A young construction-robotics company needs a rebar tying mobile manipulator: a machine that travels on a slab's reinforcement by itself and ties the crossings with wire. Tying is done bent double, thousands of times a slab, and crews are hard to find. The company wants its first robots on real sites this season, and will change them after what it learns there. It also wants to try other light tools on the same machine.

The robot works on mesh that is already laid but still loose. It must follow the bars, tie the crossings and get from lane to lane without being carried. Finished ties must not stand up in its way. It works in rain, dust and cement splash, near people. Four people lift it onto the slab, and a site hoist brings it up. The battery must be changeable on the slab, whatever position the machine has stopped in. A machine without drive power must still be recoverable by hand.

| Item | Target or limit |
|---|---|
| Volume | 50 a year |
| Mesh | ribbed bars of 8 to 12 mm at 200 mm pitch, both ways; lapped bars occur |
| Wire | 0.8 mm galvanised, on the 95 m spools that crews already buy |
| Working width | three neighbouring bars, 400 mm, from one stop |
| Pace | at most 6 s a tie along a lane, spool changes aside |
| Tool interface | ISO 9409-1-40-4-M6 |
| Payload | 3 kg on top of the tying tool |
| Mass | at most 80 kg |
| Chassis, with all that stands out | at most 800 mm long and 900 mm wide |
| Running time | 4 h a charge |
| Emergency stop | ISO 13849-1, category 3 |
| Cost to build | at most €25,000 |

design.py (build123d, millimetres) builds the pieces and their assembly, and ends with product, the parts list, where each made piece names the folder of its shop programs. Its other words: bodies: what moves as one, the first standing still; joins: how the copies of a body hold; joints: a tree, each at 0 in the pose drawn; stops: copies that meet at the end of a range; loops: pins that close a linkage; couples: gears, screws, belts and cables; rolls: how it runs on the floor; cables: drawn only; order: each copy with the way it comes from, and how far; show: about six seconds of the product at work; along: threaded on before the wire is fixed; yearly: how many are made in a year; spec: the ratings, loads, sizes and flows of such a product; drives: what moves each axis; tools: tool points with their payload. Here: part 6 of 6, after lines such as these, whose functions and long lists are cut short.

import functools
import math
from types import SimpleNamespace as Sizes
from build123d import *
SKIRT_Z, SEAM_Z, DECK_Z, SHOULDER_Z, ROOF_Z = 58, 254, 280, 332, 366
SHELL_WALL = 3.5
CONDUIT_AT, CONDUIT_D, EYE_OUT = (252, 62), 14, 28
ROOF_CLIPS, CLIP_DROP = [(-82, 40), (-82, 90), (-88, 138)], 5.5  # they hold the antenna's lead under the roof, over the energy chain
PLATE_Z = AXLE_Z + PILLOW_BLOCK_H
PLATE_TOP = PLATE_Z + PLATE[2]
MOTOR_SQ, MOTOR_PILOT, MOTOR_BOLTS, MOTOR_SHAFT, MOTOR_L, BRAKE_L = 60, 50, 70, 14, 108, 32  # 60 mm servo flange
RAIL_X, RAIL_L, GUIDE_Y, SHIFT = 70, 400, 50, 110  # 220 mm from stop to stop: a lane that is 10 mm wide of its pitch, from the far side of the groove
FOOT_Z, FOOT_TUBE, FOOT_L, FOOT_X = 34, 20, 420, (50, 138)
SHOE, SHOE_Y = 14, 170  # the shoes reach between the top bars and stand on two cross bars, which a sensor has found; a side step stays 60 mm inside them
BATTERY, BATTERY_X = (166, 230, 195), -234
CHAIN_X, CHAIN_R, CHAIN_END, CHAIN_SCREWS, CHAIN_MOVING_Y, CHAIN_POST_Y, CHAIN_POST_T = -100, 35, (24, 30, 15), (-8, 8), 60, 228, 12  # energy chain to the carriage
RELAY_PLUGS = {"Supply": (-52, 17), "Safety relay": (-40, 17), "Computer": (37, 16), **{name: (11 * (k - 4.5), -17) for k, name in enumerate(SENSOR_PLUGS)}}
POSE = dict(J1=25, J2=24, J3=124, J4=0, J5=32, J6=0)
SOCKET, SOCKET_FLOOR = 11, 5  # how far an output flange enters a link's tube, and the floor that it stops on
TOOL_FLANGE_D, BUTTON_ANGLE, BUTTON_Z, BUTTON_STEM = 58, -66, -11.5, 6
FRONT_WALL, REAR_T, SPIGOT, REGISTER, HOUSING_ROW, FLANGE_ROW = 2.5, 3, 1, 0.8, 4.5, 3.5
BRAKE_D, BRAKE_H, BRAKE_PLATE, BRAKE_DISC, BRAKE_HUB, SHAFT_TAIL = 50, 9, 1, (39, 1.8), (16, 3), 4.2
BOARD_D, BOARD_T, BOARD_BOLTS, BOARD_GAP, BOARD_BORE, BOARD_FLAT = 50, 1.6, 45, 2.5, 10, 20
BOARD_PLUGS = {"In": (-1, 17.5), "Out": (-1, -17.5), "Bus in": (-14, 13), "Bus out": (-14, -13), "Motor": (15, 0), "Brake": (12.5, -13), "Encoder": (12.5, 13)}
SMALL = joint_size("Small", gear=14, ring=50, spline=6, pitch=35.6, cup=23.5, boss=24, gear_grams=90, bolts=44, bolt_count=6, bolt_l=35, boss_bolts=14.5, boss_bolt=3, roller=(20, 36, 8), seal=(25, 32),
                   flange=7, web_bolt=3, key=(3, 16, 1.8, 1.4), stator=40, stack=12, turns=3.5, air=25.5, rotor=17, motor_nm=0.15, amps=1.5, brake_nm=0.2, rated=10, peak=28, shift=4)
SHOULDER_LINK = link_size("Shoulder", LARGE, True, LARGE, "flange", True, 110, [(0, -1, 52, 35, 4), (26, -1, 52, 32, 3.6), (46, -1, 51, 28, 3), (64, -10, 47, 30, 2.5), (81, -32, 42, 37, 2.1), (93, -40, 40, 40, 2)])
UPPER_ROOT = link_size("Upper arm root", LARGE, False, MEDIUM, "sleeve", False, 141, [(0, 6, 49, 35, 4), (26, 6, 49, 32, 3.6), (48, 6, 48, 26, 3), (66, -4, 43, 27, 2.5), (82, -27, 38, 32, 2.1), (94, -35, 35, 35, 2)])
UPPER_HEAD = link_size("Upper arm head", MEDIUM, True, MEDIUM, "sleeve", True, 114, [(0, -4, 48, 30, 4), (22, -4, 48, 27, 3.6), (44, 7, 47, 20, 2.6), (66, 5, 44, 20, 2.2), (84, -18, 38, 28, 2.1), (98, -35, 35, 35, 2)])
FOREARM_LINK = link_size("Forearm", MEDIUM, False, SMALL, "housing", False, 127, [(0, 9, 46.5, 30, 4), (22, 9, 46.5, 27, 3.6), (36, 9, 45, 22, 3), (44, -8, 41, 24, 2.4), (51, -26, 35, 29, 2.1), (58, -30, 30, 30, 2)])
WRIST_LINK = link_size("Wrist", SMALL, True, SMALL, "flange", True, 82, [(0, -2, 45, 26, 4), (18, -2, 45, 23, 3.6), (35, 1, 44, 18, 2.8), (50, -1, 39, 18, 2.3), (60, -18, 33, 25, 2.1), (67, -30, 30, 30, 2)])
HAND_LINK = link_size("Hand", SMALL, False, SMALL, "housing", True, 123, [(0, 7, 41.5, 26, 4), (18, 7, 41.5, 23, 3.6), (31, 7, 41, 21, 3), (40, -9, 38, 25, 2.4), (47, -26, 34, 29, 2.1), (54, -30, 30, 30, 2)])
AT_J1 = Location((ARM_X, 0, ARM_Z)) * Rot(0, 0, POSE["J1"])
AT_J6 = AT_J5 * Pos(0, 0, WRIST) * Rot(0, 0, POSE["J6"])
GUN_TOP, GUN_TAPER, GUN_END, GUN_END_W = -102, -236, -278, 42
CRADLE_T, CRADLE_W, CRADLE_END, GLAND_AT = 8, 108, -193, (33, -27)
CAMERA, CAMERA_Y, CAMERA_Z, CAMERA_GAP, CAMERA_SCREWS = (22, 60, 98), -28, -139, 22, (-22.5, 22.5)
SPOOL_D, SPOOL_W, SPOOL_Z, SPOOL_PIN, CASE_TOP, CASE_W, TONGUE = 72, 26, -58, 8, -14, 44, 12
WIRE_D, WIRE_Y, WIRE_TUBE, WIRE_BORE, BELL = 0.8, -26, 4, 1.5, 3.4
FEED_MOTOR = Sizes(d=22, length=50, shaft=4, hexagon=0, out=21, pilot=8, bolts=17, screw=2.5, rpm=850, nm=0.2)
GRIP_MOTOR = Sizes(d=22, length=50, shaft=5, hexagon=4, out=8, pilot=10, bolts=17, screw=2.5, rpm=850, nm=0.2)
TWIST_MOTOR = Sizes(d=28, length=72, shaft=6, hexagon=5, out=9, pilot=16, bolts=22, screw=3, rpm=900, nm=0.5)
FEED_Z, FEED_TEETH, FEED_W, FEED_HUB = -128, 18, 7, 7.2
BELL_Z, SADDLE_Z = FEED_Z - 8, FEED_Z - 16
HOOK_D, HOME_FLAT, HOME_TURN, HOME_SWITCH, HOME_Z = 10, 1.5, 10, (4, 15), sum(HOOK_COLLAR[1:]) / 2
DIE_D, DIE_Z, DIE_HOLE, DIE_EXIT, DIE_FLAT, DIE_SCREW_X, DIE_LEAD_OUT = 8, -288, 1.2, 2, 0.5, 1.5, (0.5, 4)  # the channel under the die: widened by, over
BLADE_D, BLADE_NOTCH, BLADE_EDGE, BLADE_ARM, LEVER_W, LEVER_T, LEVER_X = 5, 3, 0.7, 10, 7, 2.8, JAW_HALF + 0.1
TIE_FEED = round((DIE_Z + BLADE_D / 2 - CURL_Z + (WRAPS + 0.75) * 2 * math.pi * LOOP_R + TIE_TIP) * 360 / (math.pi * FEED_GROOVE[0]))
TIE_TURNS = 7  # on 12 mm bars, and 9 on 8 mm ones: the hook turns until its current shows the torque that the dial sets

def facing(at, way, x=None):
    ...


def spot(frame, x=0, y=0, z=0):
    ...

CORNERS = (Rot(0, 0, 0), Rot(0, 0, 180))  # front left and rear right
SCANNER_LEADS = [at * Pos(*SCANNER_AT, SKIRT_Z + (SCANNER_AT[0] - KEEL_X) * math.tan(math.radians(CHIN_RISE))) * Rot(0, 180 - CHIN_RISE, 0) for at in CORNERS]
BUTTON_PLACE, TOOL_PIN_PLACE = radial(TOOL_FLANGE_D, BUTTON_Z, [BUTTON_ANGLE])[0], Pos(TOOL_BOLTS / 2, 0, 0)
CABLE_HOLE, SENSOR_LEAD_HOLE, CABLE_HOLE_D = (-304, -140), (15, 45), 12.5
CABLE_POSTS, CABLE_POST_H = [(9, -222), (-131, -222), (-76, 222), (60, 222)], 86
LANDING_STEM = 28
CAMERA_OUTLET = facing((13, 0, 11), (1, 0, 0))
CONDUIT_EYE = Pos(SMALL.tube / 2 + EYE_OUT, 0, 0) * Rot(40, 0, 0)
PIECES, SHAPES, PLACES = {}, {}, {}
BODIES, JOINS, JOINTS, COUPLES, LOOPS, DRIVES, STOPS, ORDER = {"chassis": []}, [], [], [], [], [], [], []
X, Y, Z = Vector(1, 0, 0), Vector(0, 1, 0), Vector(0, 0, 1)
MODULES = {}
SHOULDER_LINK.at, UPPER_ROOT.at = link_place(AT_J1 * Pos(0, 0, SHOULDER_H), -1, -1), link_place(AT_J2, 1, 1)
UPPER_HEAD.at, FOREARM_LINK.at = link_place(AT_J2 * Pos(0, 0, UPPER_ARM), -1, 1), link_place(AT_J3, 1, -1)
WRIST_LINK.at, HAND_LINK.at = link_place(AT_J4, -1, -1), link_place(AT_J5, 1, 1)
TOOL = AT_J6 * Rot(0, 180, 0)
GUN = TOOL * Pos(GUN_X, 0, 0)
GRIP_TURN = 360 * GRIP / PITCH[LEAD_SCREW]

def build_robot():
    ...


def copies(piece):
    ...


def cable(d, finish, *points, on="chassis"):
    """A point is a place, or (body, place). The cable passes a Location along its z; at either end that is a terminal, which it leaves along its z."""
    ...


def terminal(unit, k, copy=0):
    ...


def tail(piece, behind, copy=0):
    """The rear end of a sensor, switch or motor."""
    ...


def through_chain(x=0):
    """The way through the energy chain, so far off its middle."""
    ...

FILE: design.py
def chassis_cables():
    """They keep out of the room that carriage and energy chain sweep, and out of the battery's way up."""
    plug = lambda name: PLACES["Relay board"][0] * Pos(*RELAY_PLUGS[name], BOARD_T)
    minus, plus = (PLACES["Battery"][0] * Pos(50, y, BATTERY[2]) for y in (90, -90))
    side = lambda y, z, *xs: [(x, y, z) for x in xs]  # along a side wall
    behind_battery = lambda z: [(-240, -232, z + 8), (-300, -176, z), *[facing((-324, y, z), Y) for y in (-122, 116)]]
    across = lambda x, z: [(-100, -228, z - 45), (x, -185, z - 5), *[facing((x, y, z), Y) for y in (-120, 120)]]  # between battery and energy chain
    riding = lambda *points: [("shift", p) for p in points]
    loop = lambda k, way, y=0, z=0: facing(spot(PLACES["Cable post"][k], 0, y, CABLE_POST_H + z), way * X)
    breaker = lambda y, z=0: tail("Breaker", 40) * Pos(z, y, 0)
    release = lambda y: tail("Brake release", 30) * Pos(0, y, 0)
    scanner = lambda k: [*[spot(CORNERS[k], *p) for p in ((300, 256, 150), (319, 265, 126), (320, 265, 108))], SCANNER_LEADS[k] * Pos(0, 0, -SHELL_WALL), PLACES["Scanner"][k]]
    red, black, grey = "red rubber", "black rubber", "grey rubber"
    power = [cable(6, red, plus, (-196, -122, 338), (-218, -176, 295), (-250, -186, 222), breaker(5)),
             cable(6, red, breaker(-5), (-230, -208, 205), (-150, -240, 222), terminal("Contactor", -3)),
             cable(6, red, terminal("Contactor", 3), (-40, -226, 203), loop(0, 1, -3, -6), (140, -226, 200), (215, -214, 200), (262, -150, 205), terminal("Contactor", -3, 1)),
             cable(6, red, terminal("Contactor", 3, 1), (262, -114, 215), (215, -112, 235), (190, -60, 240), (190, 160, 240), (150, 235, 200), terminal("Terminal block", 3)),
             cable(6, black, minus, (-180, 126, 338), (-160, 225, 262), (-124, 256, 218), (-90, 252, 205), (-30, 236, 195), (20, 230, 192), terminal("Terminal block", -3)),
             cable(5, black, tail("Charging socket", 14), (-290, 190, 225), (-222, 168, 315), (-192, 124, 342), minus * Pos(-5, 0, 0)),
             cable(5, red, tail("Charging socket", 14) * Pos(0, 6, 0), (-304, 178, 192), (-316, 140, 182), *[facing((-324, y, 182), -Y) for y in (112, -118)], (-300, -160, 182), (-274, -180, 196), breaker(0, 6)),
             cable(5, black, terminal("Terminal block", 0), (125, 228, 215), (175, 160, 230), (175, -60, 230), terminal("Servo drive", 0, 0)),
             cable(5, black, terminal("Terminal block", 1), (134, 226, 200), (162, 160, 220), terminal("Servo drive", 3, 1)),
             cable(5, black, terminal("Terminal block", 2), (135, 230, 230), (182, 160, 250), (200, -30, 230), terminal("Servo drive", 0, 2)),
             cable(5, black, terminal("Terminal block", -1), (130, 222, 240), (205, 150, 205), (210, 10, 185), (265, 0, 160), tail("Arm controller", 0) * Pos(8.5, 0, 0)),
             cable(4, black, terminal("Terminal block", -2), (135, 218, 185), (200, 150, 180), terminal("Converter", 3)),
             cable(4, red, breaker(0, -6), (-220, -216, 192), loop(1, 1, -5, -4), loop(0, 1, 4, -6), (130, -218, 204), (178, -170, 208), (186, -20, 208), terminal("Converter", -3)),
             cable(2, red, breaker(4, -4), (-278, -172, 212), release(-3)),
             cable(2, red, release(3), (-270, -160, 218), (-200, -216, 212), loop(1, 1, -7, 3), loop(0, 1, -7, 1), (140, -226, 210), (210, -150, 216), (212, -50, 214), (230, -14, 186), (254, -8, 167), (282, -8, 166), tail("Arm controller", 0) * Pos(0, 9, 0)),
             cable(4, black, terminal("Converter", -2), (190, 0, 215), (225, -130, 250), (295, -215, 285), tail("Key switch", 34)),
             cable(4, black, terminal("Converter", -1), (183, 20, 220), (180, -165, 218), (125, -222, 188), (50, -226, 170), plug("Supply")),
             cable(4, black, terminal("Converter", 1), (225, 120, 205), (255, 122, 245), terminal("Computer", 0)),
             cable(3, black, terminal("Converter", 2), (190, 140, 195), (130, 218, 178), (35, 232, 178), terminal("Radio", 3))]
    to_chain = lambda y, z, x: [loop(3, -1, y, z), (-10, 230, 240), (-60, 252, 290), (CHAIN_X + x + 10, 260, 316), *through_chain(x)]
    motors = [cable(7, black, terminal("Servo drive", -3, 0), (160, -178, 214), (115, -220, 212), loop(0, -1, 3, 6), loop(1, -1, 3, 4), (-230, -204, 186), (-298, -146, 160), facing((*CABLE_HOLE, PLATE_TOP + 5), -Z), facing((*CABLE_HOLE, PLATE_Z - 3), -Z), (-284, -118, 77), tail("Braked gear motor", MOTOR_L + BRAKE_L, 1)),
              cable(7, black, terminal("Servo drive", -3, 2), (185, -60, 240), (178, 30, 246), (170, 150, 246), (128, 222, 220), *to_chain(4, 4, 6), *riding((-75, 94, 262), (-55, 70, 264), (-55, -10, 250), (-52, -52, 222), tail("Gear motor", MOTOR_L))),
              cable(7, black, terminal("Servo drive", 2, 1), (160, 176, 225), (122, 219, 210), *to_chain(-3, 4, -1.5), *riding((-70, 102, 256), (30, 98, 256), (72, 84, 240), (74, 66, 218), tail("Braked gear motor", MOTOR_L + BRAKE_L))),
              cable(CHAIN_END[2], "black plastic", *through_chain())]
    signals = [cable(4, grey, terminal("Safety relay", -2), (-66, -230, 225), *across(-128, 300), (-120, 160, 296), (-90, 176, 296), tail("Stop button", 42)),
               cable(4, grey, terminal("Safety relay", -1), (-60, -234, 232), *across(-128, 310), (-120, 170, 298), (-90, 190, 290), (-50, 182, 302), tail("Start button", 30)),
               cable(3, grey, terminal("Safety relay", -3), (-75, -234, 195), terminal("Contactor", 0)),
               cable(3, grey, terminal("Safety relay", 1), (20, -230, 190), (120, -228, 180), (240, -200, 185), (270, -135, 195), terminal("Contactor", 0, 1)),
               cable(3, grey, terminal("Safety relay", 3), (20, -232, 180), plug("Safety relay")),
               cable(3, grey, plug("Home"), (66, -244, 165), (34, -222, 150), (20, -214, 128), *[facing((15, y, PLATE_TOP + 2), Y) for y in (-185, 14)], (15, 34, 134), facing((*SENSOR_LEAD_HOLE, PLATE_TOP), -Z), facing((*SENSOR_LEAD_HOLE, PLATE_Z), -Z), (15, 66, 88), tail("Proximity switch", 40)),
               cable(3, grey, plug("Legs"), (120, -240, 215), (162, -165, 245), (162, 160, 245), (126, 220, 200), *to_chain(0, -6, -7.5), *riding((-80, 106, 260), (-46, 80, 258), (-44, 24, 254), (-42, 5, 230), (-48, 14, 209), tail("Proximity switch", 40, 1))),
               cable(3, grey, plug("Front right"), (150, -244, 175), (280, -222, 178), PLACES["Landing sensor"][2] * Pos(0, 0, LANDING_STEM)),
               cable(3, grey, plug("Front left"), (135, -240, 190), (205, -170, 245), (222, -110, 255), (222, 20, 255), (205, 110, 255), (225, 175, 240), (290, 198, 190), PLACES["Landing sensor"][3] * Pos(0, 0, LANDING_STEM)),
               cable(3, grey, plug("Front scanner"), (148, -240, 196), (209, -170, 245), (226, -110, 255), (226, 20, 255), (209, 110, 255), (226, 182, 240), (272, 232, 190), *scanner(0)),
               cable(3, grey, plug("Rear scanner"), *side(-266, 184, 14, -150), (-225, -246, 176), (-280, -240, 172), *scanner(1)),
               cable(3, grey, plug("Rear right"), *side(-262, 190, 30, -160), (-240, -228, 176), (-295, -206, 170), PLACES["Landing sensor"][0] * Pos(0, 0, LANDING_STEM)),
               cable(3, grey, plug("Rear left"), *side(-264, 196, 20, -140), *behind_battery(172), (-322, 160, 176), (-316, 190, 168), PLACES["Landing sensor"][1] * Pos(0, 0, LANDING_STEM)),
               cable(3, grey, plug("Cross bar"), *side(-260, 200, 10, -140), *behind_battery(176), (-312, 142, 174), tail("Cross bar sensor", 40)),
               cable(3, grey, plug("Obstacle"), *side(-256, 204, 0, -140), *behind_battery(188), (-300, 130, 190), (-284, 142, 200), tail("Obstacle sensor", 30)),
               cable(4, grey, plug("Computer"), (136, -222, 225), (168, -160, 260), (168, 110, 260), (250, 112, 255), terminal("Computer", -1)),
               cable(3, grey, terminal("Computer", -2), (255, 106, 238), (190, 85, 218), terminal("Servo drive", 0, 1)),
               cable(3, grey, terminal("Servo drive", -3, 1), (156, 0, 212), terminal("Servo drive", 3, 0)),
               cable(3, grey, terminal("Servo drive", 2, 0), (176, -49, 212), terminal("Servo drive", 2, 2)),
               cable(4, grey, terminal("Computer", -3), (256, 76, 228), (226, 40, 195), (240, 12, 168), (280, 6, 168), tail("Arm controller", 0) * Pos(-8.5, 0, 0)),
               cable(4, grey, terminal("Computer", 3), (250, 190, 240), (180, 232, 262), (25, 246, 220), terminal("Radio", 1)),
               cable(4, black, terminal("Computer", 2), (280, 160, 275), tail("Monitoring camera", 16)),
               cable(3, black, terminal("Radio", -1), (-40, 240, 230), (-52, 224, 320), (-84, 204, 352), (-96, 178, 355), *[facing(spot(at, z=-CLIP_DROP), -Y) for at in PLACES["Cable clip"][::-1]], facing(spot(PLACES["Antenna"][0], 0, 4, -15), Y)),
               cable(3, black, terminal("Radio", -3), (-110, 262, 190), (-170, 236, 240), (-235, 195, 305), tail("Aerial", 18))]
    return [*power, *motors, *signals]


def arm_cables():
    """Supply and bus go from board to board, through each joint's tube and along the next link, in PTFE: 4 x 0.5 mm2 and a pair, one core to each contact.
    The two cores of a pole bear 13 A, so that the controller's limit of 12 A guards every run.
    Their contacts are crimped on beforehand, and are clicked into the plugs once the cable is through. Each is long enough to be plugged in before its module goes home."""
    def plug(joint, name):
        m = MODULES[joint]
        return m.on, m.at * Pos(0, 0, m.size.board_z) * Rot(180, 0, 0) * Pos(*BOARD_PLUGS[name], BOARD_T)

    def through(joint, pitch):
        m = MODULES[joint]
        s, way = m.size, [(m.on, spot(m.at, -1, 8, m.size.board_z - 7)), (m.on, m.at * Pos(0, 0, m.size.board_z)), (joint, m.output * Pos(0, 0, m.size.race - 2))]
        return way + [(joint, spot(m.output, x, 0, s.face + z)) for x, z in ([(2.2, -4), (12, -2.7), (s.d / 2 - 8, -2.7), (s.d / 2 - 1, -3), (s.d / 2 + 4, -4.5)] if pitch else [(0, -4), (0, SOCKET_FLOOR + 1)])]

    def along(link, body, way):
        return [(body, spot(link.at, x, (y0 + y1) / 2)) for x, y0, y1, *_ in link.rows[2:-1][::way]]

    def behind(joint):
        """Past the brake and the board's flat."""
        m = MODULES[joint]
        return [(m.on, spot(m.at, m.size.d / 2 + 1, -3, m.size.brake_z - 2.5)), (m.on, spot(m.at, BOARD_FLAT + 2.6, -3, m.size.board_z - 1)),
                *[(m.on, spot(m.at, x, y, m.size.board_z - z)) for x, y, z in ((19, -4, 5), (11, -8, 6.5))]]

    runs = [[PLACES["Arm controller"][0] * Pos(14, 0, 26), plug("J1", "In")],
            [plug("J1", "Out"), *through("J1", False), *along(SHOULDER_LINK, "J1", -1), *behind("J2"), plug("J2", "In")],
            [plug("J2", "Out"), *through("J2", True), *along(UPPER_ROOT, "J2", 1), *along(UPPER_HEAD, "J2", -1), *behind("J3"), plug("J3", "In")],
            [plug("J3", "Out"), *through("J3", True), *along(FOREARM_LINK, "J3", 1)[:-1], plug("J4", "In")],
            [plug("J4", "Out"), *through("J4", False), *along(WRIST_LINK, "J4", -1)[1:], *behind("J5"), plug("J5", "In")],
            [plug("J5", "Out"), *through("J5", True), *along(HAND_LINK, "J5", 1)[:-1], plug("J6", "In")],
            [plug("J6", "Bus out"), *through("J6", True)[:-3], ("J6", AT_J6 * BUTTON_PLACE * Pos(0, 0, -BUTTON_STEM) * Rot(180, 0, 0))]]
    leads = []
    for joint, m in MODULES.items():
        s, hole, under = m.size, m.size.stator / 2 - 4, m.size.brake_z - BRAKE_H
        past = lambda y: [spot(m.at, BOARD_FLAT + 1.8, y, s.board_z - 0.8), spot(m.at, 18, y, s.board_z - 3), spot(m.at, 14, 1.3 * y, s.board_z - 4.5)]
        leads += [cable(3 if s is SMALL else 4, "black rubber", m.at * Pos(hole, 0, s.end + SPIGOT + 0.5) * Rot(180, 0, 0), spot(m.at, max(hole, 19), 0, s.end - 1.5), spot(m.at, max(hole, 23), 1, s.brake_z - 2), spot(m.at, 23, 0, s.board_z + 2),
                        m.at * facing((BOARD_FLAT + 0.3, 0, s.board_z - 2.3), (1, 0, 0.6)), on=m.on),
                  cable(1.5, "blue rubber", m.at * Pos(17, 6, under) * Rot(180, 0, 0), *past(8.5), plug(joint, "Brake"), on=m.on),
                  cable(1.8, "grey rubber", m.at * Pos(10, -7, under) * Rot(180, 0, 0), spot(m.at, 17, -8, under - 1.2), *past(-8.5), plug(joint, "Encoder"), on=m.on)]
    return [cable(4.2, "black rubber", *run) for run in runs[:-1]] + [cable(1.5, "black rubber", *runs[-1])] + leads


def tool_cables():
    gland, eye = PLACES["Tool gland"][0], PLACES["Conduit holder"][0] * CONDUIT_EYE
    conduit = cable(CONDUIT_D, "white plastic", PLACES["Conduit gland"][0] * Pos(0, 0, -12), (*CONDUIT_AT, DECK_Z + 25), *[(body, spot(AT_J1, *p)) for body, p in CONDUIT_UP],
                    ("J3", eye), *[(body, spot(AT_J1, *p)) for body, p in CONDUIT_DOWN], ("J6", spot(gland, z=30)), ("J6", gland * Pos(0, 0, 6)))
    case = lambda *points: [spot(GUN, *p) for p in points]
    lead = lambda *points, d=3: cable(d, "black rubber", *points, on="J6")
    under_feed = lambda y: case((4.5, y, -138), (-2, y, -141), (-9, y, -141), (-16, y, -143))
    return [conduit,
            cable(5, "black rubber", terminal("Computer", 1), (270, 124, 242), (262, 84, 240), tail("Conduit gland", 12)),
            cable(4, "black rubber", terminal("Terminal block", -2) * Pos(3, 0, 0), (115, 240, 250), (208, 130, 228), (226, 70, 232), tail("Conduit gland", 12) * Pos(-4, 0, 0)),
            cable(4, "black rubber", tail("Tool gland", CRADLE_T), *case((-6, 34, -29), (-8, 37.4, -45), (-8, 38, -58), (-8, 37.4, -75), (-8, 33, -100), (-8, 33, -112), (-2, 38.5, -122), (3, 38.5, -135), (2, 32, -146)), terminal("Gun driver", 3), on="J6"),
            cable(4, "black rubber", gland * CAMERA_OUTLET, spot(TOOL, -38, 0, -30), spot(TOOL, -52, -25, -58), PLACES["Depth camera"][0] * Pos(0, 0, CAMERA[2] / 2), on="J6"),
            lead(terminal("Gun driver", 2), *case((0, 22, -148), (-6, 34, -149), (-9, 39.5, -142)), tail("Feed motor", FEED_MOTOR.length)),
            lead(terminal("Gun driver", 1), *case((2, 18, -152), (0, 25, -162)), tail("Grip motor", GRIP_MOTOR.length)),
            lead(terminal("Gun driver", -1), *case((5, 5, -136), (2.2, 2, -138.6)), tail("Twist motor", TWIST_MOTOR.length)),
            lead(terminal("Gun driver", 0), *case((4.5, 13, -138), (6, 16, -146), (13, 13, -158), (19, 0, -180), (16, -20, -205), (8, -27, -222)), PLACES["Hook switch"][0] * Pos(0, 0, HOME_SWITCH[1]), d=2),
            lead(terminal("Gun driver", -2), *under_feed(2), *case((-20, 0, -160), (-19, -4, -178), (-15, -18, -194)), tail("Gun switch", 13), d=2),
            lead(terminal("Gun driver", -3), *under_feed(-3), *case((-19, -6, -160), (-20, -10, -186), (-17, -22, -206), (-11, -25, -219)), tail("Torque dial", 13), d=2),
            cable(WIRE_D, "grey steel", *case((0, 4 - SPOOL_D / 2, SPOOL_Z - 3), (0, WIRE_Y - 1.6, GUN_TOP)), *[GUN * facing((0, WIRE_Y, z), -Z) for z in (FEED_Z + 12, BELL_Z)], GUN * Pos(0, WIRE_Y, DIE_Z + BLADE_D / 2), on="J6")]


# Up behind the shoulder and in a loop over the elbow to the strap, then down to the tool; x lies in the plane of the arm
CONDUIT_UP = [("J1", (2, 78, 200)), ("J1", (10, 70, 280)), ("J2", (-8, 60, 328)), ("J2", (-43, 58, 352)), ("J2", (-58, 60, 392)), ("J2", (-10, 66, 470)), ("J2", (70, 70, 520)), ("J3", (130, 68, 478))]
CONDUIT_DOWN = [("J3", (98, 58, 329)), ("J5", (73, 54, 214)), ("J5", (78, 47, 158)), ("J6", (118, 37, 122))]


def cables():
    return [*chassis_cables(), *arm_cables(), *tool_cables()]


def posed(*angles):
    return dict(zip(POSE, angles))


def tying(down, drawn, over, aside):
    """One tie: down on the crossing, feed, grip and cut, lift and twist until it is tight; then let go, rise, and lay the twist flat with the jaw."""
    return [{"move": down, "seconds": 0.6}, {"move": {"feed": TIE_FEED, **down}, "seconds": 0.85}, {"move": {"grip": 0, **down}, "seconds": 0.45},
            {"move": {"twist": TIE_TURNS * 360, **drawn}, "seconds": 0.5}, {"move": {"grip": -GRIP_TURN, **drawn}, "seconds": 0.45},
            {"move": over, "seconds": 0.3}, {"move": aside, "seconds": 0.4}]


build_robot()

if __name__ == "__main__":
    assembly = Compound(children=[
        *copies("Base plate"),  # Base plate
        *copies("Shift rail"),  # Shift rail
        *copies("Shift block"),  # Shift block
        *copies("Cap screw M4x18"),  # Cap screw M4x18
        *copies("Shift rack"),  # Shift rack
        *copies("Countersunk screw M5x18"),  # Countersunk screw M5x18
        *copies("Stop block"),  # Stop block
        *copies("Countersunk screw M5x20"),  # Countersunk screw M5x20
        *copies("Buffer"),  # Buffer
        *copies("Proximity switch"),  # Proximity switch
        *copies("Panel nut M12"),  # Panel nut M12
        *copies("Grommet"),  # Grommet
        *copies("Carriage"),  # Carriage
        *copies("Countersunk screw M4x12"),  # Countersunk screw M4x12
        *copies("Shift shaft"),  # Shift shaft
        *copies("Lift shaft"),  # Lift shaft
        *copies("Key 6x20"),  # Key 6x20
        *copies("Hub gear"),  # Hub gear
        *copies("Set screw M4x6"),  # Set screw M4x6
        *copies("Upright"),  # Upright
        *copies("Bearing 6002 outer ring"),  # Bearing 6002 outer ring
        *copies("Bearing 6002 inner ring"),  # Bearing 6002 inner ring
        *copies("Braked gear motor"),  # Braked gear motor
        *copies("Braked gear motor shaft"),  # Braked gear motor shaft
        *copies("Pinion"),  # Pinion
        *copies("Set screw M4x5"),  # Set screw M4x5
        *copies("Leg block"),  # Leg block
        *copies("Leg rail"),  # Leg rail
        *copies("Cap screw M4x14"),  # Cap screw M4x14
        *copies("Gear motor"),  # Gear motor
        *copies("Gear motor shaft"),  # Gear motor shaft
        *copies("Tie bar"),  # Tie bar
        *copies("Key 5x10"),  # Key 5x10
        *copies("Reduction gear"),  # Reduction gear
        *copies("Key 5x25"),  # Key 5x25
        *copies("Leg"),  # Leg
        *copies("Leg rack"),  # Leg rack
        *copies("Dowel pin 6x24"),  # Dowel pin 6x24
        *copies("Cap screw M5x16"),  # Cap screw M5x16
        *copies("Cap screw M6x20"),  # Cap screw M6x20
        *copies("Leg stop"),  # Leg stop
        *copies("Cap screw M5x45"),  # Cap screw M5x45
        *copies("Foot runner"),  # Foot runner
        *copies("Foot rung"),  # Foot rung
        *copies("Foot lug"),  # Foot lug
        *copies("Foot shoe"),  # Foot shoe
        *copies("Button screw M8x16"),  # Button screw M8x16
        *copies("Pedestal side"),  # Pedestal side
        *copies("Handle post"),  # Handle post
        *copies("Deck post"),  # Deck post
        *copies("Roof post"),  # Roof post
        *copies("Countersunk screw M6x20"),  # Countersunk screw M6x20
        *copies("Countersunk screw M6x25"),  # Countersunk screw M6x25
        *copies("Chain post"),  # Chain post
        *copies("Tub post"),  # Tub post
        *copies("Scanner post"),  # Scanner post
        *copies("Dowel pin 5x16"),  # Dowel pin 5x16
        *copies("Rear axle"),  # Rear axle
        *copies("Pillow block housing"),  # Pillow block housing
        *copies("Pillow block outer ring"),  # Pillow block outer ring
        *copies("Pillow block inner ring"),  # Pillow block inner ring
        *copies("Pulley"),  # Pulley
        *copies("Set screw M5x6"),  # Set screw M5x6
        *copies("Key 5x14"),  # Key 5x14
        *copies("Guide wheel"),  # Guide wheel
        *copies("Wheel washer"),  # Wheel washer
        *copies("Cap screw M6x16"),  # Cap screw M6x16
        *copies("Front axle"),  # Front axle
        *copies("Belt"),  # Belt
        *copies("Key 5x20"),  # Key 5x20
        *copies("Support wheel"),  # Support wheel
        *copies("Wheel hub"),  # Wheel hub
        *copies("Cap screw M5x20"),  # Cap screw M5x20
        *copies("Heavy washer"),  # Heavy washer
        *copies("Lock washer"),  # Lock washer
        *copies("Cap screw M10x30"),  # Cap screw M10x30
        *copies("Tensioner hanger"),  # Tensioner hanger
        *copies("Idler roller"),  # Idler roller
        *copies("Idler stud"),  # Idler stud
        *copies("Nut M8"),  # Nut M8
        *copies("Motor bracket"),  # Motor bracket
        *copies("Gear guard"),  # Gear guard
        *copies("Cap screw M4x10"),  # Cap screw M4x10
        *copies("Support wheel box"),  # Support wheel box
        *copies("Guide wheel box"),  # Guide wheel box
        *copies("Battery"),  # Battery
        *copies("Cap screw M6x12"),  # Cap screw M6x12
        *copies("Servo drive"),  # Servo drive
        *copies("Converter"),  # Converter
        *copies("Computer"),  # Computer
        *copies("Contactor"),  # Contactor
        *copies("Safety relay"),  # Safety relay
        *copies("Radio"),  # Radio
        *copies("Terminal block"),  # Terminal block
        *copies("Board spacer"),  # Board spacer
        *copies("Relay board"),  # Relay board
        *copies("Cap screw M3x16"),  # Cap screw M3x16
        *copies("Cross bar sensor"),  # Cross bar sensor
        *copies("Landing sensor"),  # Landing sensor
        *copies("Chain end"),  # Chain end
        *copies("Countersunk screw M3x8"),  # Countersunk screw M3x8
        *copies("Cable post"),  # Cable post
        *copies("Pedestal top"),  # Pedestal top
        *copies("Arm controller"),  # Arm controller
        *copies("Cap screw M3x10"),  # Cap screw M3x10
        *copies("Arm base"),  # Arm base
        *copies("Large gap seal"),  # Large gap seal
        *copies("Large motor housing"),  # Large motor housing
        *copies("Bearing 6702 outer ring"),  # Bearing 6702 outer ring
        *copies("Bearing 6702 inner ring"),  # Bearing 6702 inner ring
        *copies("Large stator"),  # Large stator
        *copies("Large rotor shaft"),  # Large rotor shaft
        *copies("Large rotor"),  # Large rotor
        *copies("Bearing 6801 outer ring"),  # Bearing 6801 outer ring
        *copies("Bearing 6801 inner ring"),  # Bearing 6801 inner ring
        *copies("Large rear plate"),  # Large rear plate
        *copies("Cap screw M2x8"),  # Cap screw M2x8
        *copies("Large wave generator"),  # Large wave generator
        *copies("Hub seal"),  # Hub seal
        *copies("Large circular spline"),  # Large circular spline
        *copies("Large flexspline"),  # Large flexspline
        *copies("Large friction shim"),  # Large friction shim
        *copies("Large cup ring"),  # Large cup ring
        *copies("Large roller bearing outer ring"),  # Large roller bearing outer ring
        *copies("Large roller bearing inner ring"),  # Large roller bearing inner ring
        *copies("Large bearing ring"),  # Large bearing ring
        *copies("Cap screw M3x45"),  # Cap screw M3x45
        *copies("Large output seal"),  # Large output seal
        *copies("Large output flange"),  # Large output flange
        *copies("Large cable tube"),  # Large cable tube
        *copies("Dowel pin 5x10"),  # Dowel pin 5x10
        *copies("Large brake"),  # Large brake
        *copies("Large brake disc"),  # Large brake disc
        *copies("Large brake hub"),  # Large brake hub
        *copies("Cap screw M2x10"),  # Cap screw M2x10
        *copies("Motor encoder ring"),  # Motor encoder ring
        *copies("Output encoder ring"),  # Output encoder ring
        *copies("Encoder reader"),  # Encoder reader
        *copies("Driver spacer"),  # Driver spacer
        *copies("Driver board"),  # Driver board
        *copies("Key 4x20"),  # Key 4x20
        *copies("White screw M3x10"),  # White screw M3x10
        *copies("Deck O-ring"),  # Deck O-ring
        *copies("Deck plate"),  # Deck plate
        *copies("Deck seal"),  # Deck seal
        *copies("Conduit gland"),  # Conduit gland
        *copies("Panel nut M22"),  # Panel nut M22
        *copies("Deck spacer"),  # Deck spacer
        *copies("Drain tube"),  # Drain tube
        *copies("Tub"),  # Tub
        *copies("Side panel"),  # Side panel
        *copies("Side trim"),  # Side trim
        *copies("Cheek trim"),  # Cheek trim
        *copies("Sling label"),  # Sling label

        *copies("Seam rail rear right"),  # Seam rail rear right
        *copies("Insert M4"),  # Insert M4
        *copies("Seam rail front right"),  # Seam rail front right
        *copies("Seam rail rear left"),  # Seam rail rear left
        *copies("Seam rail front left"),  # Seam rail front left
        *copies("Seam rail side"),  # Seam rail side
        *copies("Seam seal"),  # Seam seal
        *copies("Charging socket"),  # Charging socket
        *copies("Obstacle sensor"),  # Obstacle sensor
        *copies("Panel nut M18"),  # Panel nut M18
        *copies("Brake release"),  # Brake release
        *copies("Panel nut M16"),  # Panel nut M16
        *copies("Breaker"),  # Breaker
        *copies("Shell washer"),  # Shell washer
        *copies("Button screw M6x14"),  # Button screw M6x14
        *copies("Scanner arm"),  # Scanner arm
        *copies("Scanner"),  # Scanner
        *copies("Button screw M3x8"),  # Button screw M3x8
        *copies("Button screw M6x12"),  # Button screw M6x12
        *copies("Handle"),  # Handle
        *copies("Cover"),  # Cover
        *copies("Nose trim"),  # Nose trim
        *copies("Brow trim"),  # Brow trim
        *copies("Stop button"),  # Stop button
        *copies("Stop button head"),  # Stop button head
        *copies("Start button"),  # Start button
        *copies("Antenna"),  # Antenna
        *copies("Aerial"),  # Aerial
        *copies("Key switch"),  # Key switch
        *copies("Monitoring camera"),  # Monitoring camera
        *copies("Well nut"),  # Well nut
        *copies("Cable clip"),  # Cable clip
        *copies("Button screw M6x20"),  # Button screw M6x20
        *copies("Blue screw M4x10"),  # Blue screw M4x10
        *copies("Washer M6"),  # Washer M6
        *copies("Hatch"),  # Hatch
        *copies("Hatch seal"),  # Hatch seal
        *copies("Button screw M6x18"),  # Button screw M6x18
        *copies("Blue screw M4x16"),  # Blue screw M4x16
        *copies("Shoulder link"),  # Shoulder link
        *copies("Large band"),  # Large band
        *copies("Large hoop"),  # Large hoop
        *copies("Upper arm root"),  # Upper arm root
        *copies("Countersunk screw M5x10"),  # Countersunk screw M5x10
        *copies("Large cap gasket"),  # Large cap gasket
        *copies("Large cap"),  # Large cap
        *copies("White screw M2x8"),  # White screw M2x8
        *copies("Splice sleeve"),  # Splice sleeve
        *copies("Upper arm head"),  # Upper arm head
        *copies("Medium band"),  # Medium band
        *copies("Medium hoop"),  # Medium hoop
        *copies("Medium gap seal"),  # Medium gap seal
        *copies("Medium motor housing"),  # Medium motor housing
        *copies("Medium stator"),  # Medium stator
        *copies("Medium rotor shaft"),  # Medium rotor shaft
        *copies("Medium rotor"),  # Medium rotor
        *copies("Medium rear plate"),  # Medium rear plate
        *copies("Medium wave generator"),  # Medium wave generator
        *copies("Medium circular spline"),  # Medium circular spline
        *copies("Medium flexspline"),  # Medium flexspline
        *copies("Medium friction shim"),  # Medium friction shim
        *copies("Medium cup ring"),  # Medium cup ring
        *copies("Medium roller bearing outer ring"),  # Medium roller bearing outer ring
        *copies("Medium roller bearing inner ring"),  # Medium roller bearing inner ring
        *copies("Medium bearing ring"),  # Medium bearing ring
        *copies("Cap screw M3x40"),  # Cap screw M3x40
        *copies("Medium output seal"),  # Medium output seal
        *copies("Medium output flange"),  # Medium output flange
        *copies("Medium cable tube"),  # Medium cable tube
        *copies("Dowel pin 4x10"),  # Dowel pin 4x10
        *copies("Cap screw M4x16"),  # Cap screw M4x16
        *copies("Medium brake"),  # Medium brake
        *copies("Medium brake disc"),  # Medium brake disc
        *copies("Medium brake hub"),  # Medium brake hub
        *copies("Forearm link"),  # Forearm link
        *copies("Countersunk screw M4x10"),  # Countersunk screw M4x10
        *copies("Medium cap gasket"),  # Medium cap gasket
        *copies("Medium cap"),  # Medium cap
        *copies("Small gap seal"),  # Small gap seal
        *copies("Small motor housing"),  # Small motor housing
        *copies("Small stator"),  # Small stator
        *copies("Small rotor shaft"),  # Small rotor shaft
        *copies("Small rotor"),  # Small rotor
        *copies("Small rear plate"),  # Small rear plate
        *copies("Small wave generator"),  # Small wave generator
        *copies("Small circular spline"),  # Small circular spline
        *copies("Small flexspline"),  # Small flexspline
        *copies("Small friction shim"),  # Small friction shim
        *copies("Small cup ring"),  # Small cup ring
        *copies("Small roller bearing outer ring"),  # Small roller bearing outer ring
        *copies("Small roller bearing inner ring"),  # Small roller bearing inner ring
        *copies("Small bearing ring"),  # Small bearing ring
        *copies("Cap screw M3x35"),  # Cap screw M3x35
        *copies("Small output seal"),  # Small output seal
        *copies("Small output flange"),  # Small output flange
        *copies("Small cable tube"),  # Small cable tube
        *copies("Dowel pin 3x10"),  # Dowel pin 3x10
        *copies("Small brake"),  # Small brake
        *copies("Small brake disc"),  # Small brake disc
        *copies("Small brake hub"),  # Small brake hub
        *copies("Key 3x16"),  # Key 3x16
        *copies("Conduit holder"),  # Conduit holder
        *copies("Wrist link"),  # Wrist link
        *copies("Small band"),  # Small band
        *copies("Small hoop"),  # Small hoop
        *copies("Hand link"),  # Hand link
        *copies("Countersunk screw M3x10"),  # Countersunk screw M3x10
        *copies("Small cap gasket"),  # Small cap gasket
        *copies("Small cap"),  # Small cap
        *copies("Tool flange"),  # Tool flange
        *copies("Teach button"),  # Teach button
        *copies("Tool plate"),  # Tool plate
        *copies("Dowel pin 6x14"),  # Dowel pin 6x14
        *copies("Countersunk screw M6x18"),  # Countersunk screw M6x18
        *copies("Cradle"),  # Cradle
        *copies("Tool gland"),  # Tool gland
        *copies("Camera spacer"),  # Camera spacer
        *copies("Depth camera"),  # Depth camera
        *copies("Countersunk screw M3x35"),  # Countersunk screw M3x35
        *copies("Gun shell right"),  # Gun shell right
        *copies("Gun driver"),  # Gun driver
        *copies("Tapping screw 2.9x9.5"),  # Tapping screw 2.9x9.5
        *copies("Nose guard"),  # Nose guard
        *copies("Twist hook"),  # Twist hook
        *copies("Hook bearing housing washer"),  # Hook bearing housing washer
        *copies("Hook bearing shaft washer"),  # Hook bearing shaft washer
        *copies("Thrust washer"),  # Thrust washer
        *copies("Twist plate"),  # Twist plate
        *copies("Hook switch"),  # Hook switch
        *copies("Hook sleeve"),  # Hook sleeve
        *copies("Hook finger"),  # Hook finger
        *copies("Dowel pin 3x8"),  # Dowel pin 3x8
        *copies("Dowel pin 3x14"),  # Dowel pin 3x14
        *copies("Grip yoke"),  # Grip yoke
        *copies("Dowel pin 3x12"),  # Dowel pin 3x12
        *copies("Cutter link"),  # Cutter link
        *copies("Screw bearing housing washer"),  # Screw bearing housing washer
        *copies("Screw bearing shaft washer"),  # Screw bearing shaft washer
        *copies("Lead screw"),  # Lead screw
        *copies("Screw washer"),  # Screw washer
        *copies("Nose block"),  # Nose block
        *copies("Sleeve bush"),  # Sleeve bush
        *copies("Dowel pin 4x40"),  # Dowel pin 4x40
        *copies("Jaw core"),  # Jaw core
        *copies("Jaw cheek"),  # Jaw cheek
        *copies("Guide cheek right"),  # Guide cheek right
        *copies("Guide core"),  # Guide core
        *copies("Guide cheek left"),  # Guide cheek left
        *copies("Cap screw M3x14"),  # Cap screw M3x14
        *copies("Cap screw M3x8"),  # Cap screw M3x8
        *copies("Cutter die"),  # Cutter die
        *copies("Set screw M3x10"),  # Set screw M3x10
        *copies("Cutter blade"),  # Cutter blade
        *copies("Dowel pin 3x6"),  # Dowel pin 3x6
        *copies("Motor plate"),  # Motor plate
        *copies("Twist motor"),  # Twist motor
        *copies("Twist motor shaft"),  # Twist motor shaft
        *copies("Grip motor"),  # Grip motor
        *copies("Grip motor shaft"),  # Grip motor shaft
        *copies("Countersunk screw M2.5x10"),  # Countersunk screw M2.5x10
        *copies("Cap screw M3x25"),  # Cap screw M3x25
        *copies("Wire tube"),  # Wire tube
        *copies("Feed plate"),  # Feed plate
        *copies("Feed motor"),  # Feed motor
        *copies("Feed motor shaft"),  # Feed motor shaft
        *copies("Feed wheel"),  # Feed wheel
        *copies("Set screw M3x4"),  # Set screw M3x4
        *copies("Idler pin"),  # Idler pin
        *copies("Spool case"),  # Spool case
        *copies("Gun shell left"),  # Gun shell left
        *copies("Gun switch"),  # Gun switch
        *copies("Panel nut M8"),  # Panel nut M8
        *copies("Torque dial"),  # Torque dial
        *copies("Spool plunger"),  # Spool plunger
        *copies("Wire spool"),  # Wire spool
        *copies("Spool pin"),  # Spool pin
        *copies("Wave washer M6"),  # Wave washer M6
        *copies("Spool nut"),  # Spool nut
        *copies("Gun clamp"),  # Gun clamp
        *copies("Cap screw M4x70"),  # Cap screw M4x70
        *copies("Shield"),  # Shield
        *copies("Countersunk screw M4x16"),  # Countersunk screw M4x16
    ])

product = {
    "name": "Rebar tying robot",
    "yearly": 50,
    # Screws are of class 10.9 and go in with medium thread locker
    "pieces": PIECES, "bodies": BODIES, "joins": JOINS, "joints": JOINTS, "stops": STOPS, "couples": COUPLES, "loops": LOOPS, "drives": DRIVES,
    "tools": [{"on": "Tool flange-1", "at": list(AT_J6.position), "payload_kg": 3}],  # on top of gun, bracket and camera; with the hand level, J4 and J5 hold it for a short time only, so their brakes shut whenever the hand stands still
    # On the mesh the treads run on two top bars; on a plain floor the flanges roll. Each axle with its two keyed wheels is one entry
    "rolls": {"along": [1, 0, 0], "wheels": [["travel", "Guide wheel-1", "Support wheel-1"], ["front axle", "Guide wheel-2", "Support wheel-2"]], "driven_by": "travel"},
    # Rails:  battery 48 V -> 40 A breaker, which is reset from outside and also guards the charging socket.
    #         breaker -> converter 24 V 6 A, which the key switch turns on -> computer, radio, monitoring camera, relay board (2 A resettable fuse), sensors, scanners, safety relay; USB 5 V -> depth camera.
    #         breaker -> two contactors in series -> terminal block with soft start and self-resetting fuses, 48 V -> three servo drives (5 A each), arm (12 A), gun (4 A).
    #         breaker -> brake release button (0.7 A, on a 1.5 A resettable fuse) -> arm controller: while it is held, the boards lift their brakes and short their motors, and the arm is stood up by hand.
    #         With the battery empty, a spare one feeds this through the charging socket, on a lead with a 10 A fuse and with the breaker pulled.
    # Stop:   each contact of the stop button has its own channel of the safety relay, which holds both contactors and checks their mirror contacts at each start. All brakes then close.
    #         The safety relay also drops when the computer's pulses to the relay board's watchdog stop for 0.1 s.
    # Interlock: the lift's drive is enabled only while the arm's absolute encoders show it folded: the hand down, the flange within 280 mm of J1's axis.
    #         Until the leg switch shows the legs up again, the arm's brakes stay shut and the travel drive is disabled.
    #         The arm controller stores this state before the lift may move, and ignores the brake release button as long as it lasts.
    # Chassis: travel, lift and shift motor with encoder (travel and lift: and brake) <- servo drives 1, 2 and 3, one hybrid cable each; CAN from the computer.
    #         The cables of lift motor, shift motor and leg switch lie in an energy chain, whose links aren't drawn.
    #         Two proximity switches (carriage at home, legs up), four landing sensors (a bar anywhere across each wheel's tread, before and behind it), the cross bar sensor,
    #         the rear obstacle sensor and two scanners (a stop field 300 mm deep on all four sides) -> relay board -> computer's inputs, which have their own return.
    # Arm:    controller (brake chopper; it limits the bus to 12 A) -> driver boards J1 to J6 (48 V and CAN, through the hollow joints; the bus ends in 120 ohms here and at J6). Each board drives its brake and its motor
    #         (two cores a phase: large 5 A, 10 A peak, and medium 3.5 A, 8 A peak, 0.5 mm2; small 1.5 A, 4.5 A peak, 0.25 mm2) and reads its encoder kit. J6's also reads the teach button.
    # Tool:   white conduit -> gun driver (feed, grip and twist motor, their encoders, hook switch, gun switch, dial) and depth camera.
    # The conduit outside the arm has slack for tying poses; the controller keeps J1, J4 and J6 from winding it up
    "cables": cables(),
    "order": ORDER,
    # It rolls up and ties a crossing with the jaws across its diagonal: it feeds three wraps, grips and cuts them, lifts the gun 15 mm and twists to the set torque.
    # The jaw's tip then passes 7 mm over the bar and folds the twist down, out of the feet's way. Then it lowers its feet toward the next lane.
    "show": [{"move": {"travel": 150, "grip": -GRIP_TURN, **posed(0, -6, -14, 0, 20, 0)}, "seconds": 0.9},
             *tying(posed(-5, 9, -14, 0, 5, -25), posed(-5, 6.2, -14.9, 0, 8.7, -25), posed(-5, 1.7, -17.2, 0, 15.5, -25), posed(5.5, -1.3, -12.3, 0, 13.6, -14.5)),
             {"move": {"shift": SHIFT, **posed(-40, -6, -22, 25, 28, 15)}, "seconds": 1.3},
             {"move": {"lift": FOOT_Z - SHOE - 2}, "seconds": 0.5}],
    "spec": {"grams": 66000, "volts": 48},
}
